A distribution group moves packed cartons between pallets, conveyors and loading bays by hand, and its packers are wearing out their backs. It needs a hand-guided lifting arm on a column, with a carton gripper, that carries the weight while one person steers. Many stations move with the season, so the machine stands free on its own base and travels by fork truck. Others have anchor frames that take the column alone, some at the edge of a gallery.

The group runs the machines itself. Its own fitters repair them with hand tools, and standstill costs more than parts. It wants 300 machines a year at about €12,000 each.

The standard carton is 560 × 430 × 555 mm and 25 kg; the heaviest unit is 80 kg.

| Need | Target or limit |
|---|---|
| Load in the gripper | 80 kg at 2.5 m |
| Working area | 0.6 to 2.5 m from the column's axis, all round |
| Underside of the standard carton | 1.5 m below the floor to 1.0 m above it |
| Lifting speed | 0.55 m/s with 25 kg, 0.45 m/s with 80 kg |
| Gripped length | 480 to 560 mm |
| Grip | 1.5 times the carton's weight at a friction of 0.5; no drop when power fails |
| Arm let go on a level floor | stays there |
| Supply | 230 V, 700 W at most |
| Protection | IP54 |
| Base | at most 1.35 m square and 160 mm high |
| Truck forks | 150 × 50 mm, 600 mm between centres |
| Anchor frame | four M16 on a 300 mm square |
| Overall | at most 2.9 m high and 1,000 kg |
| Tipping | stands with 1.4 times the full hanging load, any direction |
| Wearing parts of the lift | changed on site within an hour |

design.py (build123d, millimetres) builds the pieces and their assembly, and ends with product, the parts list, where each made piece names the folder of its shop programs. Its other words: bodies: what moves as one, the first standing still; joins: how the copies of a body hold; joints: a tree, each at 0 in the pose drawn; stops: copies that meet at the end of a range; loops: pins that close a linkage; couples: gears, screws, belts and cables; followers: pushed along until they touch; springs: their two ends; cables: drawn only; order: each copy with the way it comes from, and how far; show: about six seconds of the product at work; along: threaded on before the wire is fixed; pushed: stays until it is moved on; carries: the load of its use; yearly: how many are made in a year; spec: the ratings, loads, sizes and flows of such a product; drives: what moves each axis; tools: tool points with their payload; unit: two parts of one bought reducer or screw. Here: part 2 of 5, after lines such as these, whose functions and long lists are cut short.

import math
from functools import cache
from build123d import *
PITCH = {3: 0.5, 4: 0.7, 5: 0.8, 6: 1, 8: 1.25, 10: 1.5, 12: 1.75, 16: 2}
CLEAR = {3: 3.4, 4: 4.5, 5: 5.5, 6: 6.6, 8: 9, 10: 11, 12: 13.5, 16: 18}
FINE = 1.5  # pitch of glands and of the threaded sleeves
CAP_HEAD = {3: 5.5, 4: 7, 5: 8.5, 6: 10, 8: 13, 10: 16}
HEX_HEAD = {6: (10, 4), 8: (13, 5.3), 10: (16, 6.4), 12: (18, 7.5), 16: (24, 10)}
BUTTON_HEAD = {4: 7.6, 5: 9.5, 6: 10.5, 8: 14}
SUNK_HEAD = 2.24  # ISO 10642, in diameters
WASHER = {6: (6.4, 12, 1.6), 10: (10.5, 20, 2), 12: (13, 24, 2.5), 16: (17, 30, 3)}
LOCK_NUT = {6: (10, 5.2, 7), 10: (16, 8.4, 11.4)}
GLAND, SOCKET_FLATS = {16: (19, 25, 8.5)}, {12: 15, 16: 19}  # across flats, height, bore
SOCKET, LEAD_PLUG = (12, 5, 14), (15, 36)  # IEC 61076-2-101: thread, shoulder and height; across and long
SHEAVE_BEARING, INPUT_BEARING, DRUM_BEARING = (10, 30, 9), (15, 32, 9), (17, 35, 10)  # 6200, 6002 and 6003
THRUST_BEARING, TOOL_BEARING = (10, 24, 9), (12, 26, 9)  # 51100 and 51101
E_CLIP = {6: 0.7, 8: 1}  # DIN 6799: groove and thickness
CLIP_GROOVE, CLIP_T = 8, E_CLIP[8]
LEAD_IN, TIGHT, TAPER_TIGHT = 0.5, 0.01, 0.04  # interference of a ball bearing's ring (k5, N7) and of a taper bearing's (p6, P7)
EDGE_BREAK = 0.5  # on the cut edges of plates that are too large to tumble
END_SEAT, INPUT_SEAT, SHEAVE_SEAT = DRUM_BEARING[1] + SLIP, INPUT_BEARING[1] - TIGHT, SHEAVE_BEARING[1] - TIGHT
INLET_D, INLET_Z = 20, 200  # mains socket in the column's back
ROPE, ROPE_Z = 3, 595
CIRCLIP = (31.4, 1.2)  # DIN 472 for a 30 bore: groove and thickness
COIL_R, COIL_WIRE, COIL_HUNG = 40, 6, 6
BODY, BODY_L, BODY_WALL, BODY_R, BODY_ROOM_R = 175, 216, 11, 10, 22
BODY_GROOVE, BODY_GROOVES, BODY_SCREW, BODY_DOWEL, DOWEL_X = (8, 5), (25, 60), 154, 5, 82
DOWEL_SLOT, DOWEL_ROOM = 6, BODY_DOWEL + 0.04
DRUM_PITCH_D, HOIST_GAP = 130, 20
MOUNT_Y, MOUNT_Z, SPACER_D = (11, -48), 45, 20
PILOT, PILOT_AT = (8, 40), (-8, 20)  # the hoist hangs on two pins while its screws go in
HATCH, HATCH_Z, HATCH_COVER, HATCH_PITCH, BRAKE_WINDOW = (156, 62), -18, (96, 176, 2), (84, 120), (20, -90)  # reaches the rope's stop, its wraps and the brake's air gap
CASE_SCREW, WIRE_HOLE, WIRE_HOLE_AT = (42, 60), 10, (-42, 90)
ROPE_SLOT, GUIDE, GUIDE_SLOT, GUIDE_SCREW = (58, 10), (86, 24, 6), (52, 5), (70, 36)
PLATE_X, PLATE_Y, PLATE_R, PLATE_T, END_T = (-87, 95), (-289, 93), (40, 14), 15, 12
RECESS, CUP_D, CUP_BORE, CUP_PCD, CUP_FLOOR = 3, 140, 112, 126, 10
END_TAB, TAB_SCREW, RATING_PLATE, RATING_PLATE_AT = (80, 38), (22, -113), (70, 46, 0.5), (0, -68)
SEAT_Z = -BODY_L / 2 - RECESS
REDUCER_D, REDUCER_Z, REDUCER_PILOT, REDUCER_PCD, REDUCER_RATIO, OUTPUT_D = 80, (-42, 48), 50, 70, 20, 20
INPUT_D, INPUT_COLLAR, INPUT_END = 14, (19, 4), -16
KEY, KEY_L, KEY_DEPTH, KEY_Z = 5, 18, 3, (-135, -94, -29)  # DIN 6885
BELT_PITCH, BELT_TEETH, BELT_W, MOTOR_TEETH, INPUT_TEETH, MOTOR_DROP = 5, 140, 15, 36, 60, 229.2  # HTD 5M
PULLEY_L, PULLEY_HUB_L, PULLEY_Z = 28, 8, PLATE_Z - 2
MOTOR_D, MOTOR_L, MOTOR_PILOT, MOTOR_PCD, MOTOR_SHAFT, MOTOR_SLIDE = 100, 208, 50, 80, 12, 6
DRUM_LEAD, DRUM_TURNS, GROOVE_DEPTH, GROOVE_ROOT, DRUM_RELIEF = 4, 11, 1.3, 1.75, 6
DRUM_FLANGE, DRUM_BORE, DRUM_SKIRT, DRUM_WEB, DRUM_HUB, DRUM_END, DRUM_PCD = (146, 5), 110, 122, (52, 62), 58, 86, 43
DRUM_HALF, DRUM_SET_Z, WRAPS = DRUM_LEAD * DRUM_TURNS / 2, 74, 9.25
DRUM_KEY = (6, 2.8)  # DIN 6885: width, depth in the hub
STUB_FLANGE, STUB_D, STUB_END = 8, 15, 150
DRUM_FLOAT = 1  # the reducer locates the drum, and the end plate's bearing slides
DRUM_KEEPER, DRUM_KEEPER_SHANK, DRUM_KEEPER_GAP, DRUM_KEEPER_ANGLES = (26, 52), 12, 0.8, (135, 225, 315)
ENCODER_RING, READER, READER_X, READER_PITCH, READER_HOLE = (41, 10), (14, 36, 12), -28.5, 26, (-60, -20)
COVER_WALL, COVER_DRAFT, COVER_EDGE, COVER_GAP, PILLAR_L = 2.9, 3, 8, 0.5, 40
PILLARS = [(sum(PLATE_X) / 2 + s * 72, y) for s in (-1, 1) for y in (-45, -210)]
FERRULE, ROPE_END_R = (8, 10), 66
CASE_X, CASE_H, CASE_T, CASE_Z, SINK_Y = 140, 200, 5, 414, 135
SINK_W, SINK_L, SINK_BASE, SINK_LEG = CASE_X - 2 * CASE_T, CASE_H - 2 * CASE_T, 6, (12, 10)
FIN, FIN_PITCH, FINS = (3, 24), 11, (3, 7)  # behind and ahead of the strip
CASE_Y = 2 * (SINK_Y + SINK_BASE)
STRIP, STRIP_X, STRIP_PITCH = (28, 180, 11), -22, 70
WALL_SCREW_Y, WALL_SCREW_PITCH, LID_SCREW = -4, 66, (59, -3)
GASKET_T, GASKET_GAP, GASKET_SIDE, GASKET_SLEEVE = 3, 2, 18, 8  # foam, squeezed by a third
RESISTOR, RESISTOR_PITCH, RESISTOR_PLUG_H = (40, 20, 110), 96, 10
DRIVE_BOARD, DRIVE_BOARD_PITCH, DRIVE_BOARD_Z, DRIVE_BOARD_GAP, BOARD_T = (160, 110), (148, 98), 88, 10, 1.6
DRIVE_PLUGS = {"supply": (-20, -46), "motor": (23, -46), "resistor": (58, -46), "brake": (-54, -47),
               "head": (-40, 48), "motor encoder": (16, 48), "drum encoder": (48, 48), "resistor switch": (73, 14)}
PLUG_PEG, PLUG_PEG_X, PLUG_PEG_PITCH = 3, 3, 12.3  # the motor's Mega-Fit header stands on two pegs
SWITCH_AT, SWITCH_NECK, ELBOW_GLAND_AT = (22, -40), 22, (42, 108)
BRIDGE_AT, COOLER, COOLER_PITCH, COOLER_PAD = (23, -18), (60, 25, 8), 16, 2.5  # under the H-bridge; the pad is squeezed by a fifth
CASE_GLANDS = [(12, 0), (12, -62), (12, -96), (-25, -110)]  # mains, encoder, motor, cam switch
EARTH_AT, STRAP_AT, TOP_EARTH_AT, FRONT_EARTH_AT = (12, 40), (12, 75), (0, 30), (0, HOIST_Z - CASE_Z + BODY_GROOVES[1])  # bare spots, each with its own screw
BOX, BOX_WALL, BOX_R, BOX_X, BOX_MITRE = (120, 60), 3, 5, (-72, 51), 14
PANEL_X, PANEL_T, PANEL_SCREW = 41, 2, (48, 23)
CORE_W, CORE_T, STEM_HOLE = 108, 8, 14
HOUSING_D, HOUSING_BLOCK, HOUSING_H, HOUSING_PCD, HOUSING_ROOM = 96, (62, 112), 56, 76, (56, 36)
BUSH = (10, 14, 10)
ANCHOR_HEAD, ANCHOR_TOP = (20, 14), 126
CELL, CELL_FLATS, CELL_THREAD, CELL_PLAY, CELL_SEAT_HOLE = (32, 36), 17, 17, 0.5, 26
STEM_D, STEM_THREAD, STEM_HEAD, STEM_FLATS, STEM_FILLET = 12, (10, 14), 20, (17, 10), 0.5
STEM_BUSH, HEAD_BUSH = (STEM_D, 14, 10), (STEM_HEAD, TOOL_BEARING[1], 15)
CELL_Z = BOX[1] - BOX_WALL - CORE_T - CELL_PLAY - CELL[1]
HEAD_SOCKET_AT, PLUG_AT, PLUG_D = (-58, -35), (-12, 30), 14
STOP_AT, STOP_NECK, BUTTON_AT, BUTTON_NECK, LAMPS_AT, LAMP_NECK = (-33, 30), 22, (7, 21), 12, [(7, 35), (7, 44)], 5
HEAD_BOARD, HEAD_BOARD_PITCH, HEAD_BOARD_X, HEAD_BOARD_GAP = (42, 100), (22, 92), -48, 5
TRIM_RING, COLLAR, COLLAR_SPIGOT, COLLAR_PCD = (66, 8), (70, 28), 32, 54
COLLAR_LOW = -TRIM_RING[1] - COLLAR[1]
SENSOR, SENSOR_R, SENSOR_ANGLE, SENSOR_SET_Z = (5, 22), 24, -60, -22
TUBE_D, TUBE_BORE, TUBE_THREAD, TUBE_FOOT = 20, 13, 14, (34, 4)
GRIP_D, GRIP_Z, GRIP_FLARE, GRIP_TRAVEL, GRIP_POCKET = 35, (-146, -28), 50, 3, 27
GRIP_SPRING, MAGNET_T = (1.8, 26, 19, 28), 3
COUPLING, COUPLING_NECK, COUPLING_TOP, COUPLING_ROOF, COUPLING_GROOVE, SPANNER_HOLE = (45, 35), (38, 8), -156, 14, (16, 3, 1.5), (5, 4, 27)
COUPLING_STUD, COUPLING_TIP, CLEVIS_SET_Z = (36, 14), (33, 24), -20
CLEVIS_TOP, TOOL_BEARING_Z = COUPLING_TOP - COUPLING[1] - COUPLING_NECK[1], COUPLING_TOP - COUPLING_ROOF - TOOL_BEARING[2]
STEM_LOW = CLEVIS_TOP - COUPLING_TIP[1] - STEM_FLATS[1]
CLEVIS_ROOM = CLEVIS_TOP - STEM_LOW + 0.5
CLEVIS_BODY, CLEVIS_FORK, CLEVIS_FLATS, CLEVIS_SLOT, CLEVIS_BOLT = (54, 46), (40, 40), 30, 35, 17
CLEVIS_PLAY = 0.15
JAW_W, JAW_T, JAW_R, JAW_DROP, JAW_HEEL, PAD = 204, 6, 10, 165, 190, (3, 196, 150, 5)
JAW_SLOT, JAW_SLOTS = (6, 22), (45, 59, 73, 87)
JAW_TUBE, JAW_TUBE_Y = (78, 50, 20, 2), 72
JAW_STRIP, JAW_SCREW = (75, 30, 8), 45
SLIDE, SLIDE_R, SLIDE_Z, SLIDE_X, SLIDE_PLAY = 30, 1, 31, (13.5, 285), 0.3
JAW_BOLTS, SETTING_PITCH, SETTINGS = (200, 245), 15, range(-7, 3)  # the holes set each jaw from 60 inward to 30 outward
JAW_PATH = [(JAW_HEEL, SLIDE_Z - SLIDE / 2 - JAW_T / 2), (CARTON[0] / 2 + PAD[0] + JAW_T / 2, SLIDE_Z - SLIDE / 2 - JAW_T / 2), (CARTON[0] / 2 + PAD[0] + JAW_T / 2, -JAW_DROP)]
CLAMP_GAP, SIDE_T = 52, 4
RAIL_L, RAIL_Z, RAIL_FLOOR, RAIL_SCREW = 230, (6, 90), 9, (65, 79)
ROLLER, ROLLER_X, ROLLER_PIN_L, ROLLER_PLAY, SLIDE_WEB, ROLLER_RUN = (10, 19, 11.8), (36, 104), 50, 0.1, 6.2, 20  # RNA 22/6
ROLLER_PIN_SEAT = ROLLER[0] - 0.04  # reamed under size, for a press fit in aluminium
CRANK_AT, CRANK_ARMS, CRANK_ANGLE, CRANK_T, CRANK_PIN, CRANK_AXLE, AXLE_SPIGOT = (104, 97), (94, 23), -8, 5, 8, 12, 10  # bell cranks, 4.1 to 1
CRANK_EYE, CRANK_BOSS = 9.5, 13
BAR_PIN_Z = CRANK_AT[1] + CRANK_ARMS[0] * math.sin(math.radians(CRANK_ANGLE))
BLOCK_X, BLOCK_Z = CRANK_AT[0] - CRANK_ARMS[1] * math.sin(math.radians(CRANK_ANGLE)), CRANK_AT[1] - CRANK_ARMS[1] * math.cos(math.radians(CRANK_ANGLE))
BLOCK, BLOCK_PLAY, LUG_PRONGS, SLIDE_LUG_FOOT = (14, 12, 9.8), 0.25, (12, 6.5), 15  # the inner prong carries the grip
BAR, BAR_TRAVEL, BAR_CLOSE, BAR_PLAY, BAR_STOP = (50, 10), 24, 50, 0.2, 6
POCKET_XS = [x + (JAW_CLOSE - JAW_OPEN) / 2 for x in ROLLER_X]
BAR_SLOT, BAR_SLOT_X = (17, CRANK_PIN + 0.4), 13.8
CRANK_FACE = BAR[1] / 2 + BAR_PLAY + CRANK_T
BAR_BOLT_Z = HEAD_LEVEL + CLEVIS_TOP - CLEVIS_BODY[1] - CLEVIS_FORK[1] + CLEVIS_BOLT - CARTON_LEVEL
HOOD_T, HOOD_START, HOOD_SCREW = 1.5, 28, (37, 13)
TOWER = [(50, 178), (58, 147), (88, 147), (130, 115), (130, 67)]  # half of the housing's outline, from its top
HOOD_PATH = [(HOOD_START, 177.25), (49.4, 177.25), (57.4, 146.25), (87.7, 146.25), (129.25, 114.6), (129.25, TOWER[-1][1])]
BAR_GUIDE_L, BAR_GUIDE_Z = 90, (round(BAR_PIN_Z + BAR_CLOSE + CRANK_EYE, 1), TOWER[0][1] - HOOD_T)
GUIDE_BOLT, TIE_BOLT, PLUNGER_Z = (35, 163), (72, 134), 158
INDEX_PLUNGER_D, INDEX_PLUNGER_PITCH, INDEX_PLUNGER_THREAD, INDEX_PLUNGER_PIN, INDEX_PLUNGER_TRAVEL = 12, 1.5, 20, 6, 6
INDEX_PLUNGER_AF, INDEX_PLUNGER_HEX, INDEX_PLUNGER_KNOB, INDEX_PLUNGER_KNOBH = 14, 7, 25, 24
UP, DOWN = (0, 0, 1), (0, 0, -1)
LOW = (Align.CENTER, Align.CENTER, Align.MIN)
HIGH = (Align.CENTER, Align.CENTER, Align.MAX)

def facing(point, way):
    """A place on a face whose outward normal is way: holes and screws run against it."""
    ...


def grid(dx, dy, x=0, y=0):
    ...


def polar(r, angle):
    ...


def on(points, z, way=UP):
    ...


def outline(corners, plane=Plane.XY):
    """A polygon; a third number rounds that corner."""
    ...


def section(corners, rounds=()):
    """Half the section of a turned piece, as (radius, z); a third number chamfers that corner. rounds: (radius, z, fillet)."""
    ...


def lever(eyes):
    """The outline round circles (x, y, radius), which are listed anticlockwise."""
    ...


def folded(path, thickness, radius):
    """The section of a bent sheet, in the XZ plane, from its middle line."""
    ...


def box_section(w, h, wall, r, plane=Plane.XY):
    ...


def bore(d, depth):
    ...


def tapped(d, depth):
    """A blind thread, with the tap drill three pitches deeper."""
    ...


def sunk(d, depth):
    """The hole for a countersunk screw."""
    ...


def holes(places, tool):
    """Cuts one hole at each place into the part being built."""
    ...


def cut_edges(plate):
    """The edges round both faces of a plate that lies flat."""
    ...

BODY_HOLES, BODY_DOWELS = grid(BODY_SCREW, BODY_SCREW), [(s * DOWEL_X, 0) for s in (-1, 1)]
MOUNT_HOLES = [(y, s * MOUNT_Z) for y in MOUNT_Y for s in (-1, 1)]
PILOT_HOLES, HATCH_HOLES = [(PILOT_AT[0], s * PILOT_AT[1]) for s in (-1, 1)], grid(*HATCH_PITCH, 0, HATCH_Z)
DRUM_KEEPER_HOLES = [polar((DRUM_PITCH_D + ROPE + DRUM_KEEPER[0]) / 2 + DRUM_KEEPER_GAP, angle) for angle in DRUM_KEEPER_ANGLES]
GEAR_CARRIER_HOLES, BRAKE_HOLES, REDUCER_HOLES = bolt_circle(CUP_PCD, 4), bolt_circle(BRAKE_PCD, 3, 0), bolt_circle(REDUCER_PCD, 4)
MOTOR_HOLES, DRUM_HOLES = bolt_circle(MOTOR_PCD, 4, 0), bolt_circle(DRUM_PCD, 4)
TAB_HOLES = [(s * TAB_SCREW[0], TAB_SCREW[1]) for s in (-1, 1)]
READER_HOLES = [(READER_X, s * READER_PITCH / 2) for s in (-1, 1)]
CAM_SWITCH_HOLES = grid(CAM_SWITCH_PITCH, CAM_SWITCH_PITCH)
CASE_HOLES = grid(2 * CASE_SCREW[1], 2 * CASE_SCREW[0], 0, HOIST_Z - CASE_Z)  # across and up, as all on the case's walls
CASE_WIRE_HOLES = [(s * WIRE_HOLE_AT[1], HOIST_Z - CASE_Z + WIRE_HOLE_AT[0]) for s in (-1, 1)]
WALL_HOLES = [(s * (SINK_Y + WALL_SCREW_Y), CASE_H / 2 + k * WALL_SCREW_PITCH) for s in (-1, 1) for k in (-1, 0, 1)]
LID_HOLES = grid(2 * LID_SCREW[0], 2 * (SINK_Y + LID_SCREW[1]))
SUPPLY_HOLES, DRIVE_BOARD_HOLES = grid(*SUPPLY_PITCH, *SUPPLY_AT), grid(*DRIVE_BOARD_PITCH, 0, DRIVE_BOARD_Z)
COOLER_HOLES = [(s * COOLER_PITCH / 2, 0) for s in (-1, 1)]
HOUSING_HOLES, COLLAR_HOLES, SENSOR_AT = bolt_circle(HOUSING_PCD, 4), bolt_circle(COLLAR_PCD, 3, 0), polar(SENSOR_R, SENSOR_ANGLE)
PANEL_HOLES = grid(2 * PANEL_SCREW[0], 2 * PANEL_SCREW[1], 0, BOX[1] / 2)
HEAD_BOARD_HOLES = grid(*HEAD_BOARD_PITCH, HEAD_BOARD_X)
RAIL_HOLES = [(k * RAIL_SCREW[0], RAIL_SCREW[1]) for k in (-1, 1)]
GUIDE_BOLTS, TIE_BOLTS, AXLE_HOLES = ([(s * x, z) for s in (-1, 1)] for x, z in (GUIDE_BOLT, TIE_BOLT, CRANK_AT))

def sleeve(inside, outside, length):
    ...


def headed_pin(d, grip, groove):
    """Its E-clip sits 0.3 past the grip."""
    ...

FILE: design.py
# ================================================================ hoist
def make_hoist_body():
    side, end = BODY / 2, BODY_L / 2
    with BuildPart() as body:
        with BuildSketch():
            RectangleRounded(BODY, BODY, BODY_R)
            RectangleRounded(BODY - 2 * BODY_WALL, BODY - 2 * BODY_WALL, BODY_ROOM_R, mode=Mode.SUBTRACT)
            with PolarLocations(side, 4):
                with Locations(*[(0, s * y) for y in BODY_GROOVES for s in (-1, 1)]):
                    RectangleRounded(2 * BODY_GROOVE[1], BODY_GROOVE[0], 1, mode=Mode.SUBTRACT)
        extrude(amount=end, both=True)
        for way in (UP, DOWN):
            holes(on(BODY_HOLES, way[2] * end, way), tapped(6, 17))
            holes(on(BODY_DOWELS, way[2] * end, way), bore(BODY_DOWEL, 10))
        holes([facing((side, y, z), (1, 0, 0)) for y, z in MOUNT_HOLES], bore(8, BODY_WALL))
        holes([facing((side, GUIDE_SCREW[0], s * GUIDE_SCREW[1]), (1, 0, 0)) for s in (-1, 1)], tapped(4, 7.5))
        holes([facing((-side, y, z), (-1, 0, 0)) for y, z in grid(2 * CASE_SCREW[0], 2 * CASE_SCREW[1])], bore(6, BODY_WALL))
        holes([facing((-side, WIRE_HOLE_AT[0], s * WIRE_HOLE_AT[1]), (-1, 0, 0)) for s in (-1, 1)], bore(WIRE_HOLE + 2, BODY_WALL))
        with BuildSketch(Plane.YZ.offset(side)):
            with Locations((DRUM_PITCH_D / 2 - 2, 0)):
                SlotOverall(*ROPE_SLOT, rotation=90)
        extrude(amount=-BODY_WALL - 8, mode=Mode.SUBTRACT)
        holes([facing((side, y, z), (1, 0, 0)) for y, z in PILOT_HOLES], bore(PILOT[0], BODY_WALL))
        with BuildSketch(Plane.XZ.offset(side)):
            with Locations((0, HATCH_Z)):
                SlotOverall(*HATCH, rotation=90)
        extrude(amount=-BODY_WALL, mode=Mode.SUBTRACT)
        holes([facing((x, -side, z), (0, -1, 0)) for x, z in HATCH_HOLES], bore(4, BODY_WALL))
    return body.part


def make_inspection_cover():
    with BuildPart() as cover:
        with BuildSketch():
            RectangleRounded(*HATCH_COVER[:2], 6)
        extrude(amount=HATCH_COVER[2])
        holes(on(grid(*HATCH_PITCH), HATCH_COVER[2]), bore(CLEAR[4], HATCH_COVER[2]))
    return cover.part


def make_drum_keeper():
    """Lies closer over the wraps than their groove is deep, so that a slack turn can't leave it."""
    r, shank, half, foot = DRUM_KEEPER[0] / 2, DRUM_KEEPER_SHANK / 2, DRUM_KEEPER[1] / 2, -BODY_L / 2
    with BuildPart() as keeper:
        revolve(section([(0, foot), (shank, foot, 0.3), (shank, -half), (r, -half, 1), (r, half, 1), (0, half)]), Axis.Z)
        holes([facing((0, 0, foot), DOWN)], tapped(6, 17))
    return keeper.part


def make_rope_guide():
    with BuildPart() as guide:
        with BuildSketch(Plane.YZ):
            with Locations((DRUM_PITCH_D / 2, 0)):
                RectangleRounded(GUIDE[1], GUIDE[0], 4)
                SlotOverall(*GUIDE_SLOT, rotation=90, mode=Mode.SUBTRACT)
        extrude(amount=GUIDE[2])
        holes([facing((GUIDE[2], GUIDE_SCREW[0], s * GUIDE_SCREW[1]), (1, 0, 0)) for s in (-1, 1)], bore(CLEAR[4], GUIDE[2]))
    return guide.part


def plate_outline(inset=0, z=0):
    (rear, front), (low, top) = PLATE_X, PLATE_Y
    return outline([(rear + inset, low + inset, PLATE_R[0] - inset), (front - inset, low + inset, PLATE_R[0] - inset),
                    (front - inset, top - inset, PLATE_R[1] - inset), (rear + inset, top - inset, PLATE_R[1] - inset)], Plane.XY.offset(z))


def dowel_seats(thickness):
    """A hole locates the plate on the body, and a slot clocks it."""
    with BuildPart() as seats:
        with BuildSketch():
            with Locations(BODY_DOWELS[0]):
                Circle(BODY_DOWEL / 2)
            with Locations(BODY_DOWELS[1]):
                SlotOverall(DOWEL_SLOT, DOWEL_ROOM)
        extrude(amount=thickness)
    return seats.part


def make_drive_plate():
    top = Pos(0, 0, PLATE_T)
    with BuildPart() as plate:
        extrude(plate_outline(), PLATE_T)
        chamfer(cut_edges(plate), EDGE_BREAK)
        holes([top], bore(CUP_D, RECESS))
        holes([top], bore(INPUT_SEAT, RECESS + INPUT_BEARING[2]))
        holes([top], bore(INPUT_BEARING[1] - 5, PLATE_T))
        holes(on(BODY_HOLES + GEAR_CARRIER_HOLES, PLATE_T), bore(CLEAR[6], PLATE_T))
        add(dowel_seats(PLATE_T), mode=Mode.SUBTRACT)
        holes(on(DRUM_KEEPER_HOLES, 0, DOWN), sunk(6, PLATE_T))
        holes(on(BRAKE_HOLES + PILLARS, PLATE_T), bore(5, PLATE_T))
        with BuildSketch():  # the motor slides to tension the belt
            with Locations((0, -MOTOR_DROP)):
                SlotCenterToCenter(MOTOR_SLIDE, MOTOR_PILOT + 0.2, rotation=90)
                with Locations(*MOTOR_HOLES):
                    SlotCenterToCenter(MOTOR_SLIDE, CLEAR[6], rotation=90)
        extrude(amount=PLATE_T, mode=Mode.SUBTRACT)
    return plate.part


def make_end_plate():
    with BuildPart() as plate:
        with BuildSketch():
            RectangleRounded(BODY, BODY, BODY_R)
            with Locations((0, -BODY / 2)):
                RectangleRounded(END_TAB[0], 2 * END_TAB[1], BODY_R)  # for accessories; two screws blank its holes
        extrude(amount=END_T)
        holes(on(TAB_HOLES, END_T), bore(8, END_T))
        holes([facing((0, 0, 0), DOWN)], bore(END_SEAT, DRUM_BEARING[2]))
        holes([Pos(0, 0, END_T)], bore(DRUM_BEARING[1] - 6, END_T))
        holes(on(BODY_HOLES + [READER_HOLE], END_T), bore(CLEAR[6], END_T))
        add(dowel_seats(END_T), mode=Mode.SUBTRACT)
        holes(on(READER_HOLES, END_T), bore(3, END_T))
        holes(on(CAM_SWITCH_HOLES, END_T), bore(5, END_T))
    return plate.part


def make_gear_carrier():
    """Stands over the brake and carries the reducer inside the drum."""
    spigot, r, top = CUP_D / 2 - 0.03, CUP_D / 2 + 0.5, REDUCER_Z[0]
    with BuildPart() as carrier:
        revolve(section([(CUP_BORE / 2, SEAT_Z), (spigot, SEAT_Z, LEAD_IN), (spigot, SEAT_Z + RECESS + 1), (r, SEAT_Z + RECESS + 1), (r, top, 1),
                         (REDUCER_PILOT / 2, top, LEAD_IN), (REDUCER_PILOT / 2, top - CUP_FLOOR), (CUP_BORE / 2, top - CUP_FLOOR)]), Axis.Z)
        holes(on(GEAR_CARRIER_HOLES, SEAT_Z, DOWN), tapped(6, 15))
        holes(on(REDUCER_HOLES, top), bore(CLEAR[6], CUP_FLOOR))
        holes([facing((-r, 0, -WIRE_HOLE_AT[1] + 8), (-1, 0, 0))], bore(WIRE_HOLE, 20))
        holes([facing((0, -r, BRAKE_WINDOW[1]), (0, -1, 0))], bore(BRAKE_WINDOW[0], 20))
    return carrier.part


def make_input_shaft():
    outer, inner, start = (INPUT_BEARING[0] + TIGHT) / 2, INPUT_D / 2, PULLEY_Z - PULLEY_L
    with BuildPart() as shaft:
        revolve(section([(0, start), (outer, start, LEAD_IN), (outer, SEAT_Z), (INPUT_COLLAR[0] / 2, SEAT_Z), (INPUT_COLLAR[0] / 2, SEAT_Z + INPUT_COLLAR[1]),
                         (inner, SEAT_Z + INPUT_COLLAR[1]), (inner, INPUT_END, LEAD_IN), (0, INPUT_END)]), Axis.Z)
        for z, r in zip(KEY_Z, (outer, inner, inner)):
            with BuildSketch(Plane.YZ.offset(r - KEY_DEPTH)):
                with Locations((0, z)):
                    SlotOverall(KEY_L, KEY, rotation=90)
            extrude(amount=KEY, mode=Mode.SUBTRACT)
    return shaft.part


def make_pulley_spacer():
    return sleeve(INPUT_BEARING[0] + 0.2, INPUT_COLLAR[0], SEAT_Z - INPUT_BEARING[2] - PULLEY_Z)


def drum_blank():
    root, flange, reach = (DRUM_PITCH_D - ROPE) / 2, DRUM_FLANGE[0] / 2, DRUM_HALF + DRUM_RELIEF
    crest, relief, end = root + GROOVE_DEPTH, root - 0.3, reach + DRUM_FLANGE[1]
    with BuildPart() as drum:
        revolve(section([(DRUM_BORE / 2, -end, 1), (flange, -end, 1), (flange, -reach), (relief, -reach), (relief, -DRUM_HALF), (crest, -DRUM_HALF), (crest, DRUM_HALF),
                         (relief, DRUM_HALF), (relief, reach), (flange, reach), (flange, end, 1), (DRUM_SKIRT / 2, end), (DRUM_SKIRT / 2, DRUM_WEB[1], 2), (DRUM_HUB / 2, DRUM_WEB[1]),
                         (DRUM_HUB / 2, DRUM_END, 1), (OUTPUT_D / 2, DRUM_END, LEAD_IN), (OUTPUT_D / 2, DRUM_WEB[0], 0.3), (DRUM_BORE / 2, DRUM_WEB[0])]), Axis.Z)
    return drum.part


def make_drum():
    root, start = (DRUM_PITCH_D - ROPE) / 2, -DRUM_HALF - DRUM_LEAD / 2
    flare = (GROOVE_DEPTH + 0.3) * math.tan(math.radians(30))
    groove = sweep(outline([(root, start - GROOVE_ROOT / 2), (root + GROOVE_DEPTH + 0.3, start - GROOVE_ROOT / 2 - flare),
                            (root + GROOVE_DEPTH + 0.3, start + GROOVE_ROOT / 2 + flare), (root, start + GROOVE_ROOT / 2)], Plane.XZ),
                   Helix(DRUM_LEAD, DRUM_LEAD, root, center=(0, 0, start)), is_frenet=True)
    with BuildPart() as drum:
        add(drum_blank())
        for turn in range(DRUM_TURNS + 1):
            holes([Pos(0, 0, turn * DRUM_LEAD)], groove)
        with Locations((0, 0, DRUM_WEB[0])):
            Box(OUTPUT_D / 2 + DRUM_KEY[1], DRUM_KEY[0], DRUM_END - DRUM_WEB[0], align=(Align.MIN, Align.CENTER, Align.MIN), mode=Mode.SUBTRACT)
        holes([facing((DRUM_HUB / 2, 0, DRUM_SET_Z), (1, 0, 0))], bore(6, DRUM_HUB / 2))
        holes(on(DRUM_HOLES, DRUM_END), tapped(6, 14))
        holes([Pos(0, ROPE_END_R, DRUM_HALF + DRUM_RELIEF + DRUM_FLANGE[1])], bore(ROPE + 0.5, DRUM_FLANGE[1]))  # the rope's end goes through to its stop
    return drum.part


def make_drum_shaft():
    seat, shoulder, face, step = (DRUM_BEARING[0] + TIGHT) / 2, BODY_L / 2 - DRUM_FLOAT, DRUM_END + STUB_FLANGE, BODY_L / 2 + DRUM_BEARING[2] + 4
    with BuildPart() as shaft:
        revolve(section([(0, DRUM_END - 3), (OUTPUT_D / 2 - 0.02, DRUM_END - 3, LEAD_IN), (OUTPUT_D / 2 - 0.02, DRUM_END), (DRUM_HUB / 2, DRUM_END), (DRUM_HUB / 2, face, LEAD_IN),
                         (seat + 2.5, face), (seat + 2.5, shoulder), (seat, shoulder), (seat, step, LEAD_IN), (STUB_D / 2, step),
                         (STUB_D / 2, STUB_END, 1), (0, STUB_END)]), Axis.Z)
        holes(on(DRUM_HOLES, face), bore(CLEAR[6], STUB_FLANGE))
    return shaft.part


def cover_body(inset, below):
    """The cover's outside, or with the wall as inset its inside; it rises toward -z."""
    height, slope = PILLAR_L + COVER_WALL - inset, math.tan(math.radians(COVER_DRAFT))
    with BuildPart() as body:
        loft([plate_outline(inset - below * slope, below), plate_outline(inset + height * slope, -height)], ruled=True)
        fillet(body.edges().group_by(Axis.Z)[0], COVER_EDGE - inset)
    return body.part


def make_belt_cover():
    with BuildPart() as cover:
        add(cover_body(0, -COVER_GAP))  # the rim is trimmed clear of the plate
        add(cover_body(COVER_WALL, 1), mode=Mode.SUBTRACT)
        holes(on(PILLARS, -PILLAR_L - COVER_WALL, DOWN), bore(6.5, COVER_WALL))
    return cover.part


def make_hoist_spacer():
    return sleeve(CLEAR[8], SPACER_D, HOIST_GAP)


# ================================================================ supply case
def make_heat_sink():
    edge = SINK_W / 2
    fins = [-edge + FIN[0] / 2 + k * FIN_PITCH for k in range(FINS[0])] + [edge - FIN[0] / 2 - k * FIN_PITCH for k in range(FINS[1])]
    with BuildPart() as sink:
        with BuildSketch() as shape:
            Rectangle(SINK_W, SINK_BASE, align=(Align.CENTER, Align.MIN))
            with Locations(*[(x, SINK_BASE) for x in fins]):
                Rectangle(*FIN, align=(Align.CENTER, Align.MIN))
            with Locations(*[(s * (edge - SINK_LEG[0] / 2), 0) for s in (-1, 1)]):
                Rectangle(*SINK_LEG, align=(Align.CENTER, Align.MAX))
            fillet(shape.vertices(), 1)
        extrude(amount=SINK_L / 2, both=True)
        for s in (-1, 1):
            holes(on([(k * LID_SCREW[0], LID_SCREW[1]) for k in (-1, 1)], s * SINK_L / 2, (0, 0, s)), tapped(4, 9))
            holes([facing((s * edge, WALL_SCREW_Y, k * WALL_SCREW_PITCH), (s, 0, 0)) for k in (-1, 0, 1)], bore(4, SINK_LEG[0]))
        holes([facing((STRIP_X, SINK_BASE, k * STRIP_PITCH), (0, 1, 0)) for k in (-1, 0, 1)], bore(5, SINK_BASE))
        holes([facing((STRIP_X, SINK_BASE, s * RESISTOR_PITCH / 2), (0, 1, 0)) for s in (-1, 1)], bore(4, SINK_BASE))
    return sink.part


def make_sink_strip():
    """Seals the resistor's screw holes."""
    with BuildPart() as strip:
        Box(*STRIP, align=LOW)
        holes(on([(0, k * STRIP_PITCH) for k in (-1, 0, 1)], STRIP[2]), bore(CLEAR[5], STRIP[2]))
    return strip.part


def case_wall(height, openings):
    """x across, y up, z outward."""
    with BuildPart() as wall:
        with Locations((0, CASE_H / 2, 0)):
            Box(CASE_Y, height, CASE_T, align=HIGH)
        holes(on(WALL_HOLES, 0), sunk(4, CASE_T))
        for points, d in openings:
            holes(on(points, 0), bore(d, CASE_T))
    return wall.part


def make_case_front():
    return case_wall(SINK_L, [(CASE_HOLES, CLEAR[6]), (CASE_WIRE_HOLES, WIRE_HOLE), (DRIVE_BOARD_HOLES, 3),
                              ([FRONT_EARTH_AT, *[(x - BRIDGE_AT[0], DRIVE_BOARD_Z + BRIDGE_AT[1]) for x, _ in COOLER_HOLES]], 4)])


def make_case_rear():
    """The service cover; the power supply comes out with it."""
    return case_wall(CASE_H, [([(-y, z) for y, z in SUPPLY_HOLES], CLEAR[4])])


def make_case_gasket():
    with BuildPart() as gasket:
        with BuildSketch():
            RectangleRounded(CASE_Y, CASE_H, 2)
            RectangleRounded(CASE_Y - 2 * GASKET_SIDE, SINK_L, 3, mode=Mode.SUBTRACT)
        extrude(amount=GASKET_T)
        holes(on([(x, y - CASE_H / 2) for x, y in WALL_HOLES], GASKET_T), bore(GASKET_SLEEVE, GASKET_T))
    return gasket.part


def case_lid(openings):
    with BuildPart() as lid:
        with BuildSketch():
            with Locations((CASE_T / 2, 0)):
                RectangleRounded(CASE_X - CASE_T, CASE_Y, 1)
        extrude(amount=CASE_T)
        holes(on(LID_HOLES, CASE_T), bore(CLEAR[4], CASE_T))
        for points, d in openings:
            holes(on(points, CASE_T), bore(d, CASE_T))
    return lid.part


def make_case_top():
    return case_lid([([SWITCH_AT], SWITCH_NECK + 0.4), ([ELBOW_GLAND_AT], 16), ([TOP_EARTH_AT], 4)])


def make_case_bottom():
    return case_lid([(CASE_GLANDS, 16), ([EARTH_AT, STRAP_AT], 4)])


def make_cooling_block():
    """Leads the H-bridge's 4 W from the board to the front wall, and so into the hoist body."""
    with BuildPart() as block:
        Box(*COOLER, align=LOW)
        holes(on(COOLER_HOLES, COOLER[2]), sunk(4, COOLER[2]))
    return block.part


def bare_board(size, pitch):
    with BuildPart() as board:
        with BuildSketch():
            RectangleRounded(*size, 2)
        extrude(amount=BOARD_T)
        holes(on(grid(*pitch), BOARD_T), bore(3.2, BOARD_T))
    return board.part


def make_drive_board():
    x, y = DRIVE_PLUGS["motor"]
    with BuildPart() as board:
        add(bare_board(DRIVE_BOARD, DRIVE_BOARD_PITCH))
        holes(on([(x + PLUG_PEG_X, y + s * PLUG_PEG_PITCH / 2) for s in (-1, 1)], BOARD_T), bore(PLUG_PEG, BOARD_T))
    return board.part


# ================================================================ control head
def make_head_board():
    return bare_board(HEAD_BOARD, HEAD_BOARD_PITCH)


def make_head_box():
    """A length of rectangular tube; its mitred end is a hood over the panel."""
    with BuildPart() as box:
        extrude(box_section(*BOX, BOX_WALL, BOX_R, Plane.YZ.offset(BOX_X[0]).shift_origin((BOX_X[0], 0, BOX[1] / 2))), BOX_X[1] - BOX_X[0] + BOX[1])
        split(bisect_by=Plane((BOX_X[1], 0, BOX[1] / 2), z_dir=(math.cos(math.radians(BOX_MITRE)), 0, -math.sin(math.radians(BOX_MITRE)))), keep=Keep.BOTTOM)
        holes(on(HOUSING_HOLES, BOX[1]), bore(CLEAR[5], BOX_WALL))
        holes(on([HEAD_SOCKET_AT], BOX[1]), bore(12.5, BOX_WALL))
        holes([Pos(0, 0, BOX[1])], bore(CELL_SEAT_HOLE, BOX_WALL))
        holes(on(COLLAR_HOLES, 0, DOWN), bore(CLEAR[4], BOX_WALL))
        holes(on([SENSOR_AT], 0, DOWN), bore(CLEAR[5], BOX_WALL))
        holes([facing((0, 0, 0), DOWN)], bore(STEM_HOLE, BOX_WALL))
        holes([facing((PLUG_AT[0], BOX[0] / 2, PLUG_AT[1]), (0, 1, 0))], bore(PLUG_D, BOX_WALL))  # reaches the programming pins
    return box.part

def core_plate(openings):
    with BuildPart() as plate:
        with Locations(((BOX_X[0] + PANEL_X) / 2, 0, 0)):
            Box(PANEL_X - BOX_X[0], CORE_W, CORE_T, align=LOW)
        holes([facing((x, s * PANEL_SCREW[0], CORE_T / 2), (way, 0, 0)) for x, way in ((BOX_X[0], -1), (PANEL_X, 1)) for s in (-1, 1)], tapped(3, 7))
        for points, d in openings:
            holes(on(points, CORE_T), bore(d, CORE_T))
    return plate.part


def make_cell_plate():
    return core_plate([(HOUSING_HOLES, 5), ([(0, 0)], CLEAR[12]), ([HEAD_SOCKET_AT], 12)])


def make_floor_plate():
    return core_plate([(COLLAR_HOLES, 4), ([(0, 0)], STEM_HOLE), ([SENSOR_AT], CLEAR[5]), (HEAD_BOARD_HOLES, 3)])


def head_sheet(inset, openings):
    """x across, y up, z outward."""
    with BuildPart() as sheet:
        with BuildSketch():
            with Locations((0, BOX[1] / 2)):
                RectangleRounded(BOX[0] - 2 * inset, BOX[1] - 2 * inset, max(BOX_R - inset, 2))
        extrude(amount=PANEL_T)
        for points, d in [(PANEL_HOLES, CLEAR[3]), *openings]:
            holes(on(points, PANEL_T), bore(d, PANEL_T))
    return sheet.part


def make_head_panel():
    return head_sheet(BOX_WALL + 0.3, [([STOP_AT], STOP_NECK + 0.4), ([BUTTON_AT], BUTTON_NECK + 0.2), (LAMPS_AT, LAMP_NECK)])


def make_head_back():
    return head_sheet(0, [])


def make_swivel_housing():
    seat = HOUSING_ROOM[1] + THRUST_BEARING[2]
    with BuildPart() as housing:
        with BuildSketch() as shape:
            Circle(HOUSING_D / 2)
            RectangleRounded(*HOUSING_BLOCK, 3)
            fillet([v for v in shape.vertices() if abs(math.hypot(v.X, v.Y) - HOUSING_D / 2) < 0.01 and abs(v.Y) > 1], 11)
        extrude(amount=HOUSING_H)
        under = facing((0, 0, 0), DOWN)
        holes([under], bore(*HOUSING_ROOM))
        holes([under], bore(THRUST_BEARING[1] + 0.2, seat))
        holes([under], bore(BUSH[1], HOUSING_H))
        holes(on(HOUSING_HOLES, HOUSING_H), bore(CLEAR[5], HOUSING_H))
        holes(on(HOUSING_HOLES, HOUSING_H), bore(10, 6))
    return housing.part


def make_rope_anchor():
    r, seat, groove = THRUST_BEARING[0] / 2 - 0.02, BOX[1] + HOUSING_ROOM[1], BOX[1] + HOUSING_H + 0.3
    low, hole, socket = seat - ANCHOR_HEAD[1], ROPE / 2 + 0.25, FERRULE[0] / 2 + 0.25
    with BuildPart() as anchor:
        revolve(section([(socket, low), (ANCHOR_HEAD[0] / 2, low, 1), (ANCHOR_HEAD[0] / 2, seat), (r, seat), (r, groove), (CLIP_GROOVE / 2, groove), (CLIP_GROOVE / 2, groove + CLIP_T + 0.05),
                         (r, groove + CLIP_T + 0.05), (r, ANCHOR_TOP, LEAD_IN), (hole, ANCHOR_TOP), (hole, low + FERRULE[1]), (socket, low + FERRULE[1])]), Axis.Z)
    return anchor.part


def stud(d, start, end, pitch):
    """The corners of a threaded end, from its shoulder to its tip, with relief and chamfer."""
    relief, core = start + math.copysign(2 * pitch, end - start), d / 2 - 0.75 * pitch
    return [(core, start), (core, relief), (d / 2, relief), (d / 2, end, 0.7 * pitch), (0, end)]


def stem_blank():
    d, length = STEM_THREAD
    r = STEM_D / 2 - 0.015
    with BuildPart() as stem:
        revolve(section([(0, STEM_LOW), (STEM_HEAD / 2 - 0.02, STEM_LOW, LEAD_IN), (STEM_HEAD / 2 - 0.02, TOOL_BEARING_Z, LEAD_IN), (r, TOOL_BEARING_Z), (r, CELL_Z, 0.3), *stud(d, CELL_Z, CELL_Z + length, PITCH[d])],
                        rounds=[(r, TOOL_BEARING_Z, STEM_FILLET)]), Axis.Z)
    return stem.part


def make_stem():
    """The tool turns on its head, so no torque reaches its thread. It is tightened by its flats against those of the cell, and leans on the bush in the grip tube's foot."""
    with BuildPart() as stem:
        add(stem_blank())
        with Locations(*[(0, s * (STEM_FLATS[0] + STEM_HEAD) / 2, STEM_LOW) for s in (-1, 1)]):
            Box(STEM_HEAD, STEM_HEAD, STEM_FLATS[1] - 1, align=LOW, mode=Mode.SUBTRACT)
    return stem.part


def make_trim_ring():
    with BuildPart() as ring:
        Cylinder(TRIM_RING[0] / 2, TRIM_RING[1], align=HIGH)
        holes([Location()], bore(COLLAR_SPIGOT + 0.4, TRIM_RING[1]))
        holes(on(COLLAR_HOLES, 0), bore(CLEAR[4], TRIM_RING[1]))
        holes(on([SENSOR_AT], 0), bore(CLEAR[5], TRIM_RING[1]))
    return ring.part


def make_collar():
    top, stop = -TRIM_RING[1], GRIP_Z[1] + GRIP_TRAVEL
    with BuildPart() as collar:
        revolve(section([(GRIP_D / 2 + 1, COLLAR_LOW), (COLLAR[0] / 2, COLLAR_LOW, 2), (COLLAR[0] / 2, top, 1), (COLLAR_SPIGOT / 2, top), (COLLAR_SPIGOT / 2, -0.2, LEAD_IN), (TUBE_D / 2, -0.2),
                         (TUBE_D / 2, -TUBE_THREAD), (GRIP_POCKET / 2, -TUBE_THREAD), (GRIP_POCKET / 2, stop), (GRIP_D / 2 + 1, stop)]), Axis.Z)
        holes(on(COLLAR_HOLES, COLLAR_LOW, DOWN), bore(CLEAR[4], COLLAR[1]))
        holes(on(COLLAR_HOLES, COLLAR_LOW, DOWN), bore(8, 6))
        holes(on([SENSOR_AT], top), bore(SENSOR[0] + 0.1, SENSOR[1]))
        holes([facing((*polar(COLLAR[0] / 2, SENSOR_ANGLE), SENSOR_SET_Z), (*polar(1, SENSOR_ANGLE), 0))], bore(4, COLLAR[0] / 2 - SENSOR_R))
    return collar.part


def make_grip_tube():
    foot, r = GRIP_Z[0] - GRIP_TRAVEL, TUBE_D / 2
    seat = foot - TUBE_FOOT[1] + STEM_BUSH[2]
    with BuildPart() as tube:
        revolve(section([(TUBE_BORE / 2, seat), (STEM_BUSH[1] / 2, seat), (STEM_BUSH[1] / 2, foot - TUBE_FOOT[1], 0.3), (TUBE_FOOT[0] / 2, foot - TUBE_FOOT[1], 1), (TUBE_FOOT[0] / 2, foot), (r, foot), (r, -TUBE_THREAD - 3),
                         (r - 1.1, -TUBE_THREAD - 3), (r - 1.1, -TUBE_THREAD), (r, -TUBE_THREAD), (r, 0, 1), (TUBE_BORE / 2, 0)]), Axis.Z)
    return tube.part


def make_grip():
    (low, top), hole, pocket = GRIP_Z, TUBE_D / 2 + 0.15, GRIP_POCKET / 2
    upper, lower = -TUBE_THREAD - GRIP_SPRING[2] - MAGNET_T, low - GRIP_TRAVEL + GRIP_SPRING[2]
    with BuildPart() as grip:
        revolve(section([(pocket, low), (GRIP_FLARE / 2, low, 1.5), (GRIP_FLARE / 2, low + 6), (GRIP_D / 2, low + 13), (GRIP_D / 2, top, LEAD_IN), (pocket, top),
                         (pocket, upper), (hole, upper), (hole, lower), (pocket, lower)]), Axis.Z)
    return grip.part


def make_grip_spring():
    wire, outside, fitted, _ = GRIP_SPRING
    return sleeve(outside - 2 * wire, outside, fitted)


def make_coupling():
    """The tool's swivel: its roof rests on a thrust bearing, and that on the stem's head."""
    neck, r, (below, wide, deep) = COUPLING_TOP - COUPLING[1], COUPLING[0] / 2, COUPLING_GROOVE
    groove, roof, tip, (d, length) = COUPLING_TOP - below, COUPLING_TOP - COUPLING_ROOF, CLEVIS_TOP - COUPLING_TIP[1], COUPLING_STUD
    with BuildPart() as coupling:
        revolve(section([(STEM_BUSH[1] / 2, COUPLING_TOP, 0.3), (r, COUPLING_TOP, 2), (r, groove), (r - deep, groove), (r - deep, groove - wide), (r, groove - wide), (r, neck, 2), (COUPLING_NECK[0] / 2, neck),
                         (COUPLING_NECK[0] / 2, CLEVIS_TOP), *stud(d, CLEVIS_TOP, CLEVIS_TOP - length, FINE)[:-1], (COUPLING_TIP[0] / 2, CLEVIS_TOP - length), (COUPLING_TIP[0] / 2, tip, LEAD_IN),
                         (TOOL_BEARING[1] / 2, tip, LEAD_IN), (TOOL_BEARING[1] / 2, roof), (STEM_BUSH[1] / 2, roof)]), Axis.Z)
        holes([facing((s * r, 0, COUPLING_TOP - SPANNER_HOLE[2]), (s, 0, 0)) for s in (-1, 1)], bore(*SPANNER_HOLE[:2]))  # for a hook spanner
    return coupling.part


def clevis_blank():
    waist, low = -CLEVIS_BODY[1], -CLEVIS_BODY[1] - CLEVIS_FORK[1]
    with BuildPart() as clevis:
        revolve(section([(0, 0), (CLEVIS_BODY[0] / 2, 0, 3), (CLEVIS_BODY[0] / 2, waist, 4), (CLEVIS_FORK[0] / 2, waist), (CLEVIS_FORK[0] / 2, low, 2), (0, low)]), Axis.Z)
        holes([Location()], bore(COUPLING_STUD[0], COUPLING_STUD[1] + FINE))
        holes([Location()], bore(COUPLING_STUD[0] - FINE, CLEVIS_ROOM))
    return clevis.part


def make_clevis():
    low = -CLEVIS_BODY[1] - CLEVIS_FORK[1]
    with BuildPart() as clevis:
        add(clevis_blank())
        with Locations((0, 0, low)):
            Box(CLEVIS_BODY[0], BAR[1] + 2 * CLEVIS_PLAY, CLEVIS_SLOT, align=LOW, mode=Mode.SUBTRACT)
            with Locations(*[(0, s * (CLEVIS_FLATS + 10) / 2) for s in (-1, 1)]):
                Box(CLEVIS_BODY[0], 10, CLEVIS_SLOT, align=LOW, mode=Mode.SUBTRACT)
        holes([facing((0, CLEVIS_FLATS / 2, low + CLEVIS_BOLT), (0, 1, 0))], bore(10.5, CLEVIS_FLATS))
        holes([facing((0, CLEVIS_BODY[0] / 2, CLEVIS_SET_Z), (0, 1, 0))], bore(6, CLEVIS_BODY[0] / 2))  # a set screw locks the coupling
    return clevis.part


# ================================================================ carton clamp; its flat pieces lie in XY, with y up
def make_lifting_bar():
    top, low = BAR[1] / 2, BAR_PIN_Z - 11
    with BuildPart() as bar:
        extrude(outline([(-BAR[0] / 2, low, 3), (BAR[0] / 2, low, 3), (BAR[0] / 2, BAR_BOLT_Z + 16, 14), (-BAR[0] / 2, BAR_BOLT_Z + 16, 14)]), top, both=True)
        with BuildSketch():
            with Locations(*[(s * BAR_SLOT_X, BAR_PIN_Z) for s in (-1, 1)]):
                SlotOverall(*BAR_SLOT)
        extrude(amount=top, both=True, mode=Mode.SUBTRACT)
        holes(on([(0, BAR_BOLT_Z)], top), bore(10.5, BAR[1]))
        holes(on([(0, PLUNGER_Z + BAR_TRAVEL)], top), bore(INDEX_PLUNGER_PIN + 0.5, BAR[1]))
        holes(on([(0, BAR_GUIDE_Z[1] + BAR_TRAVEL + BAR_STOP / 2)], top), bore(BAR_STOP, BAR[1]))
    return bar.part


def make_crank():
    """The bar lifts the long arm, and the short one draws a jaw in. Greased pins and rollers pass 85%: at a friction of 0.5 the pads hold 2.7 times a carton of 25 kg, and twice one of 80."""
    with BuildPart() as crank:
        extrude(lever([(-CRANK_ARMS[0], 0, CRANK_EYE), (0, -CRANK_ARMS[1], CRANK_EYE), (0, 0, CRANK_BOSS)]), CRANK_T)
        holes([Pos(0, 0, CRANK_T)], bore(CRANK_AXLE, CRANK_T))
        holes(on([(-CRANK_ARMS[0], 0), (0, -CRANK_ARMS[1])], CRANK_T), bore(CRANK_PIN, CRANK_T))
    return crank.part


def make_crank_pin():
    return headed_pin(CRANK_PIN, 2 * CRANK_FACE, 6)


def make_crank_axle():
    shoulder, end, r, spigot = CLAMP_GAP / 2 - 0.1, CLAMP_GAP / 2 + SIDE_T, CRANK_AXLE / 2 - 0.025, AXLE_SPIGOT / 2 - 0.025
    with BuildPart() as axle:
        revolve(section([(0, -end), (spigot, -end, LEAD_IN), (spigot, -shoulder), (r, -shoulder, 0.3), (r, shoulder, 0.3), (spigot, shoulder), (spigot, end, LEAD_IN), (0, end)]), Axis.Z)
    return axle.part


def make_crank_block():
    with BuildPart() as block:
        Box(*BLOCK)
        holes([Pos(0, 0, BLOCK[2] / 2)], bore(CRANK_PIN, BLOCK[2]))
    return block.part


def make_slide_lug():
    """A fork for the crank's block; 1.9 kN bend its inner prong to 70 MPa."""
    gap, low, floor, top = BLOCK[0] / 2 + BLOCK_PLAY, SLIDE_Z + SLIDE / 2 - BLOCK_Z, -BLOCK[1] / 2 - 2.5, BLOCK[1] / 2 + 1.5
    inner, outer = -gap - LUG_PRONGS[0], gap + LUG_PRONGS[1]
    with BuildPart() as lug:
        extrude(outline([(inner - SLIDE_LUG_FOOT, low), (outer, low), (outer, top, 2), (gap, top, 1), (gap, floor, 2), (-gap, floor, 2), (-gap, top, 1), (inner, top, 2), (inner, low + 18, 10)]), BAR[1] / 2, both=True)
    return lug.part


def make_clamp_side():
    with BuildPart() as side:
        extrude(outline([(x, z, 2) for x, z in TOWER] + [(-x, z, 2) for x, z in TOWER[::-1]]), SIDE_T)
        holes(on(RAIL_HOLES + GUIDE_BOLTS + TIE_BOLTS, SIDE_T), bore(CLEAR[6], SIDE_T))
        holes(on([(0, PLUNGER_Z)], SIDE_T), bore(INDEX_PLUNGER_AF + 4, SIDE_T))
        holes(on(AXLE_HOLES, SIDE_T), bore(AXLE_SPIGOT + 0.2, SIDE_T))
    return side.part


def make_clamp_hood():
    with BuildPart() as hood:
        extrude(folded(HOOD_PATH, HOOD_T, HOOD_T), CLAMP_GAP / 2 - 0.2, both=True)
        holes(on([(HOOD_SCREW[0], s * HOOD_SCREW[1]) for s in (-1, 1)], TOWER[0][1]), bore(CLEAR[4], HOOD_T))
    return hood.part


def make_bar_guide():
    low, top = BAR_GUIDE_Z
    with BuildPart() as guide:
        with Locations((0, 0, low)):
            Box(BAR_GUIDE_L, CLAMP_GAP / 2, top - low, align=(Align.CENTER, Align.MIN, Align.MIN))
            Box(BAR[0] + 2 * BAR_PLAY, BAR[1] + 2 * BAR_PLAY, top - low, align=LOW, mode=Mode.SUBTRACT)
        holes([facing((x, CLAMP_GAP / 2, z), (0, 1, 0)) for x, z in GUIDE_BOLTS], bore(CLEAR[6], CLAMP_GAP / 2))
        holes([facing((0, CLAMP_GAP / 2, PLUNGER_Z), (0, 1, 0))], bore(INDEX_PLUNGER_D, CLAMP_GAP / 2))
        holes(on([(s * HOOD_SCREW[0], HOOD_SCREW[1]) for s in (-1, 1)], top), tapped(4, 6))
    return guide.part


def make_tie_spacer():
    return sleeve(8, 12, CLAMP_GAP)


def make_slide_guide():
    """A channel; each slide runs on the rollers of two pins across it."""
    wall = CLAMP_GAP / 2 - SLIDE / 2 - SLIDE_PLAY
    with BuildPart() as rail:
        with BuildSketch(Plane.YZ) as shape:
            with Locations((0, RAIL_Z[0])):
                Rectangle(CLAMP_GAP, RAIL_Z[1] - RAIL_Z[0], align=(Align.CENTER, Align.MIN))
            with Locations((0, RAIL_Z[0] + RAIL_FLOOR)):
                Rectangle(CLAMP_GAP - 2 * wall, RAIL_Z[1], align=(Align.CENTER, Align.MIN), mode=Mode.SUBTRACT)
            fillet(shape.vertices(), 2)
        extrude(amount=RAIL_L / 2, both=True)
        holes([facing((x, s * CLAMP_GAP / 2, z), (0, s, 0)) for x, z in RAIL_HOLES for s in (-1, 1)], bore(6, wall))
        holes([facing((s * x, CLAMP_GAP / 2, SLIDE_Z), (0, 1, 0)) for x in ROLLER_X for s in (-1, 1)], bore(ROLLER_PIN_SEAT, CLAMP_GAP))
    return rail.part


def make_jaw_slide():
    """The rollers run in pockets of its flanks, and take the jaw's moment either way."""
    with BuildPart() as slide:
        with BuildSketch(Plane.YZ.offset(SLIDE_X[0])):
            RectangleRounded(SLIDE, SLIDE, SLIDE_R)
        extrude(amount=SLIDE_X[1] - SLIDE_X[0])
        holes(on([(JAW_BOLTS[1] + k * SETTING_PITCH, 0) for k in SETTINGS], SLIDE / 2), bore(8.5, SLIDE))  # one hole at one jaw is 15 of width, and the jaws' stroke is 36: cartons of 430 to 628
        for plane in (Plane.XZ.offset(SLIDE_WEB / 2), Plane.XZ.offset(-SLIDE / 2)):
            with BuildSketch(plane):
                with Locations(*[(x, 0) for x in POCKET_XS]):
                    SlotCenterToCenter(ROLLER_RUN, ROLLER[1] + ROLLER_PLAY)
            extrude(amount=(SLIDE - SLIDE_WEB) / 2, mode=Mode.SUBTRACT)
        with BuildSketch(Plane.XZ):
            with Locations(*[(x, 0) for x in POCKET_XS]):
                SlotCenterToCenter(ROLLER_RUN, ROLLER[0] + 2 * SLIDE_PLAY)
        extrude(amount=SLIDE_WEB / 2, both=True, mode=Mode.SUBTRACT)
    return slide.part


def make_jaw():
    (_, top), (face, _), _ = JAW_PATH
    with BuildPart() as jaw:
        extrude(folded(JAW_PATH, JAW_T, JAW_R), JAW_W / 2, both=True)
        with Locations(*[(face + JAW_T / 2, s * y, top + JAW_T / 2) for y in JAW_SLOTS for s in (-1, 1)]):  # slots ease the bend
            Box(JAW_SLOT[1] - 4, JAW_SLOT[0], JAW_SLOT[1], align=(Align.MAX, Align.CENTER, Align.MAX), mode=Mode.SUBTRACT)
        holes(on([(x, 0) for x in JAW_BOLTS], top + JAW_T / 2), bore(CLEAR[8], JAW_T))
    return jaw.part


def make_jaw_strip():
    with BuildPart() as strip:
        Box(*JAW_STRIP, align=(Align.MIN, Align.CENTER, Align.MAX))
        holes(on([(x - JAW_HEEL, 0) for x in JAW_BOLTS], 0), bore(8, JAW_STRIP[2]))
    return strip.part


def make_jaw_tube():
    length, w, h, wall = JAW_TUBE
    with BuildPart() as tube:
        extrude(box_section(w, h, wall, 2 * wall, Plane.YZ), length)
    return tube.part


def make_jaw_pad():
    with BuildPart() as pad:
        with BuildSketch():
            RectangleRounded(*PAD[1:])
        extrude(amount=PAD[0])
    return pad.part


# ================================================================ bought parts
def screw(d, length, head, key=0, deep=0, top=0):
    """head: half its outline, from the shank to the axis; key: the hexagon socket."""
    with BuildPart() as part:
        revolve(section([(0, -length), (d / 2, -length, min(0.6, 0.12 * d)), *head]), Axis.Z)
        if key:
            with BuildSketch(Plane.XY.offset(top)):
                RegularPolygon(key / 2, 6, major_radius=False)
            extrude(amount=-deep, mode=Mode.SUBTRACT)
    return part.part


def make_cap_screw(d, length):
    return screw(d, length, [(d / 2, 0), (CAP_HEAD[d] / 2, 0), (CAP_HEAD[d] / 2, d, 0.08 * d), (0, d)], 0.8 * d, 0.55 * d, d)


def make_button_screw(d, length):
    r, h = BUTTON_HEAD[d] / 2, 0.55 * d
    return screw(d, length, [(d / 2, 0), (r, 0), (r, 0.15 * h), (0.9 * r, 0.42 * h), (0.7 * r, 0.75 * h), (0.42 * r, h), (0, h)], 0.62 * d, 0.3 * d, h)


def make_sunk_screw(d, length):
    return screw(d, length, [(d / 2, (1 - SUNK_HEAD) * d / 2), (SUNK_HEAD * d / 2, 0), (0, 0)], 0.62 * d, 0.44 * d)


def make_set_screw(d, length):
    return screw(d, length, [(d / 2, 0), (0, 0)], d / 2, min(0.7 * d, length / 2))


def make_pan_screw(d, length):
    with BuildPart() as part:
        add(screw(d, length, [(d / 2, 0), (0.93 * d, 0), (0.93 * d, 0.4 * d), (0.55 * d, 0.8 * d), (0, 0.8 * d)]))
        with Locations((0, 0, 0.8 * d)):
            for turn in (0, 90):
                Box(d, 0.2 * d, 0.45 * d, rotation=(0, 0, turn), align=HIGH, mode=Mode.SUBTRACT)
    return part.part


def hexagon(flats, low, top):
    with BuildPart() as part:
        with BuildSketch(Plane.XY.offset(low)):
            RegularPolygon(flats / 2, 6, major_radius=False)
        extrude(amount=top - low)
    return part.part


def make_hex_bolt(d, length):
    with BuildPart() as bolt:
        add(screw(d, length, [(d / 2, 0), (0, 0)]))
        add(hexagon(HEX_HEAD[d][0], 0, HEX_HEAD[d][1]))
    return bolt.part


def make_lock_nut(d):
    flats, steel, height = LOCK_NUT[d]
    with BuildPart() as nut:
        add(hexagon(flats, 0, steel))
        Cylinder(0.44 * flats, height, align=LOW)
        holes([Pos(0, 0, height)], bore(d, height))
    return nut.part


def make_washer(d):
    return sleeve(*WASHER[d])


def make_dowel(d, length):
    with BuildPart() as pin:
        Cylinder(d / 2, length, align=LOW)
        chamfer(pin.edges().filter_by(GeomType.CIRCLE), d / 10)
    return pin.part


def make_key():
    with BuildPart() as key:
        with BuildSketch():
            SlotOverall(KEY_L, KEY)
        extrude(amount=KEY)
    return key.part


def make_e_clip(groove):
    with BuildPart() as clip:
        add(sleeve(groove, 2 * groove, E_CLIP[groove]))
        Box(groove, 0.85 * groove, E_CLIP[groove], align=(Align.MIN, Align.CENTER, Align.MIN), mode=Mode.SUBTRACT)
    return clip.part


def make_circlip():
    with BuildPart() as clip:
        add(sleeve(CIRCLIP[0] - 6, *CIRCLIP))
        Box(CIRCLIP[0], 5, CIRCLIP[1], align=(Align.MIN, Align.CENTER, Align.MIN), mode=Mode.SUBTRACT)
    return clip.part


def bearing_ring(seat, track, width):
    with BuildPart() as ring:
        revolve(section([(seat / 2, 0, 0.3), (track / 2, 0), (track / 2, width), (seat / 2, width, 0.3)]), Axis.Z)
    return ring.part


def make_inner_ring(size):
    hole, outside, width = size
    return bearing_ring(hole, hole + 0.32 * (outside - hole), width)


def make_outer_ring(size):
    hole, outside, width = size
    return bearing_ring(outside, hole + 0.32 * (outside - hole) + 0.6, width)


def raceway(size, z):
    hole, outside = size[:2]
    return outside / 2 - 0.18 * (outside - hole) + z * math.tan(math.radians(16))


def make_taper_cup(size):
    _, outside, _, width = size
    with BuildPart() as cup:
        revolve(section([(raceway(size, 0), 0), (outside / 2, 0, LEAD_IN), (outside / 2, width), (raceway(size, width), width)]), Axis.Z)
    return cup.part


def make_taper_cone(size):
    hole, outside, width, _ = size
    roller = 0.1 * (outside - hole)
    track = lambda z: raceway(size, z) - 2 * roller + 0.1
    with BuildPart() as cone:
        revolve(section([(hole / 2, 0), (track(0), 0), (track(0.8 * width), 0.8 * width), (track(width) + 0.4 * roller, 0.8 * width), (track(width) + 0.4 * roller, width), (hole / 2, width, 1.5)]), Axis.Z)
        with PolarLocations(raceway(size, 0.42 * width) - 1.04 * roller - 0.05, 18):
            with Locations(Pos(0, 0, 0.42 * width) * Rot(0, 16, 0)):
                Cylinder(roller, 0.6 * width)
    return cone.part


def make_thrust_washer(size):
    return sleeve(size[0] + 1, size[1], 2.5)


def make_thrust_race(size):
    hole, outside, height = size
    with BuildPart() as race:
        add(bearing_ring(hole, outside - 0.4, 2.5))
        with Locations((0, 0, height - 2.5 - 2.1)):
            with PolarLocations((hole + outside) / 4, 10):
                Sphere(2.1)
    return race.part


def make_shaft_seal(size):
    lip, outside, width = size[0] / 2, size[1] / 2, size[2]
    with BuildPart() as seal:
        revolve(section([(lip + 1, 0), (outside, 0), (outside, width, LEAD_IN), (outside - 2, width), (outside - 2, 2), (lip + 3, 2), (lip + 3, width - 2), (lip, width - 2), (lip, width - 4)]), Axis.Z)
    return seal.part


def make_o_ring(size):
    with BuildPart() as ring:
        Torus(sum(size) / 2, size[1] / 2)
    return ring.part


def make_ring_nut(d, outside, height, slot, slot_depth):
    with BuildPart() as nut:
        add(sleeve(d, outside, height))
        with PolarLocations(outside / 2, 4):
            Box(2 * slot_depth, slot, height, align=LOW, mode=Mode.SUBTRACT)
    return nut.part


def make_gland(d):
    flats, height, hole = GLAND[d]
    with BuildPart() as gland:
        revolve(section([(hole / 2, -8), (d / 2, -8), (d / 2, 0), (0.4 * flats, 0), (0.4 * flats, 5.5), (0.55 * flats, 5.5), (0.55 * flats, height, 3), (hole / 2, height)]), Axis.Z)
        add(hexagon(flats, 0, 3.5))
        holes([Pos(0, 0, height)], bore(hole, height + 8))
    return gland.part


def make_lead_socket(d):
    barrel, shoulder, height = SOCKET
    with BuildPart() as socket:
        revolve(section([(0, -8), (d / 2, -8, 0.6), (d / 2, 0), (0, 0)]), Axis.Z)
        add(hexagon(SOCKET_FLATS[d], 0, shoulder))
        Cylinder(barrel / 2, height, align=LOW)
    return socket.part


def make_lead_plug():
    r, length = LEAD_PLUG[0] / 2, LEAD_PLUG[1]
    with BuildPart() as plug:
        revolve(section([(0, 0), (r, 0, 0.5), (r, 12), (r - 1, 12), (r - 1, 13), (r, 13), (r, length - 10), (COIL_WIRE / 2 + 1, length), (0, length)]), Axis.Z)
        holes([facing((0, 0, 0), DOWN)], bore(SOCKET[0], SOCKET[2] - SOCKET[1] + 1))
    return plug.part


def make_angle_gland():
    with BuildPart() as gland:
        Cylinder(8, 8, align=HIGH)
        Cylinder(10.5, 22, align=LOW)
        with Locations(facing((0, 0, 12), (1, 0, 0))):
            Cylinder(9, 28, align=LOW)
        holes([Pos(0, 0, 18)], bore(12, 26))
        holes([facing((28, 0, 12), (1, 0, 0))], bore(11, 28))
    return gland.part


def make_mains_inlet():
    with BuildPart() as inlet:
        revolve(section([(0, -14), (INLET_D / 2, -14), (INLET_D / 2, 0), (15, 0), (15, 4), (13, 4), (13, 22, 1), (10, 22), (10, 8), (0, 8)]), Axis.Z)
        with Locations((0, 0, 8)):
            with PolarLocations(5, 3):
                Cylinder(1.2, 10, align=LOW)
    return inlet.part
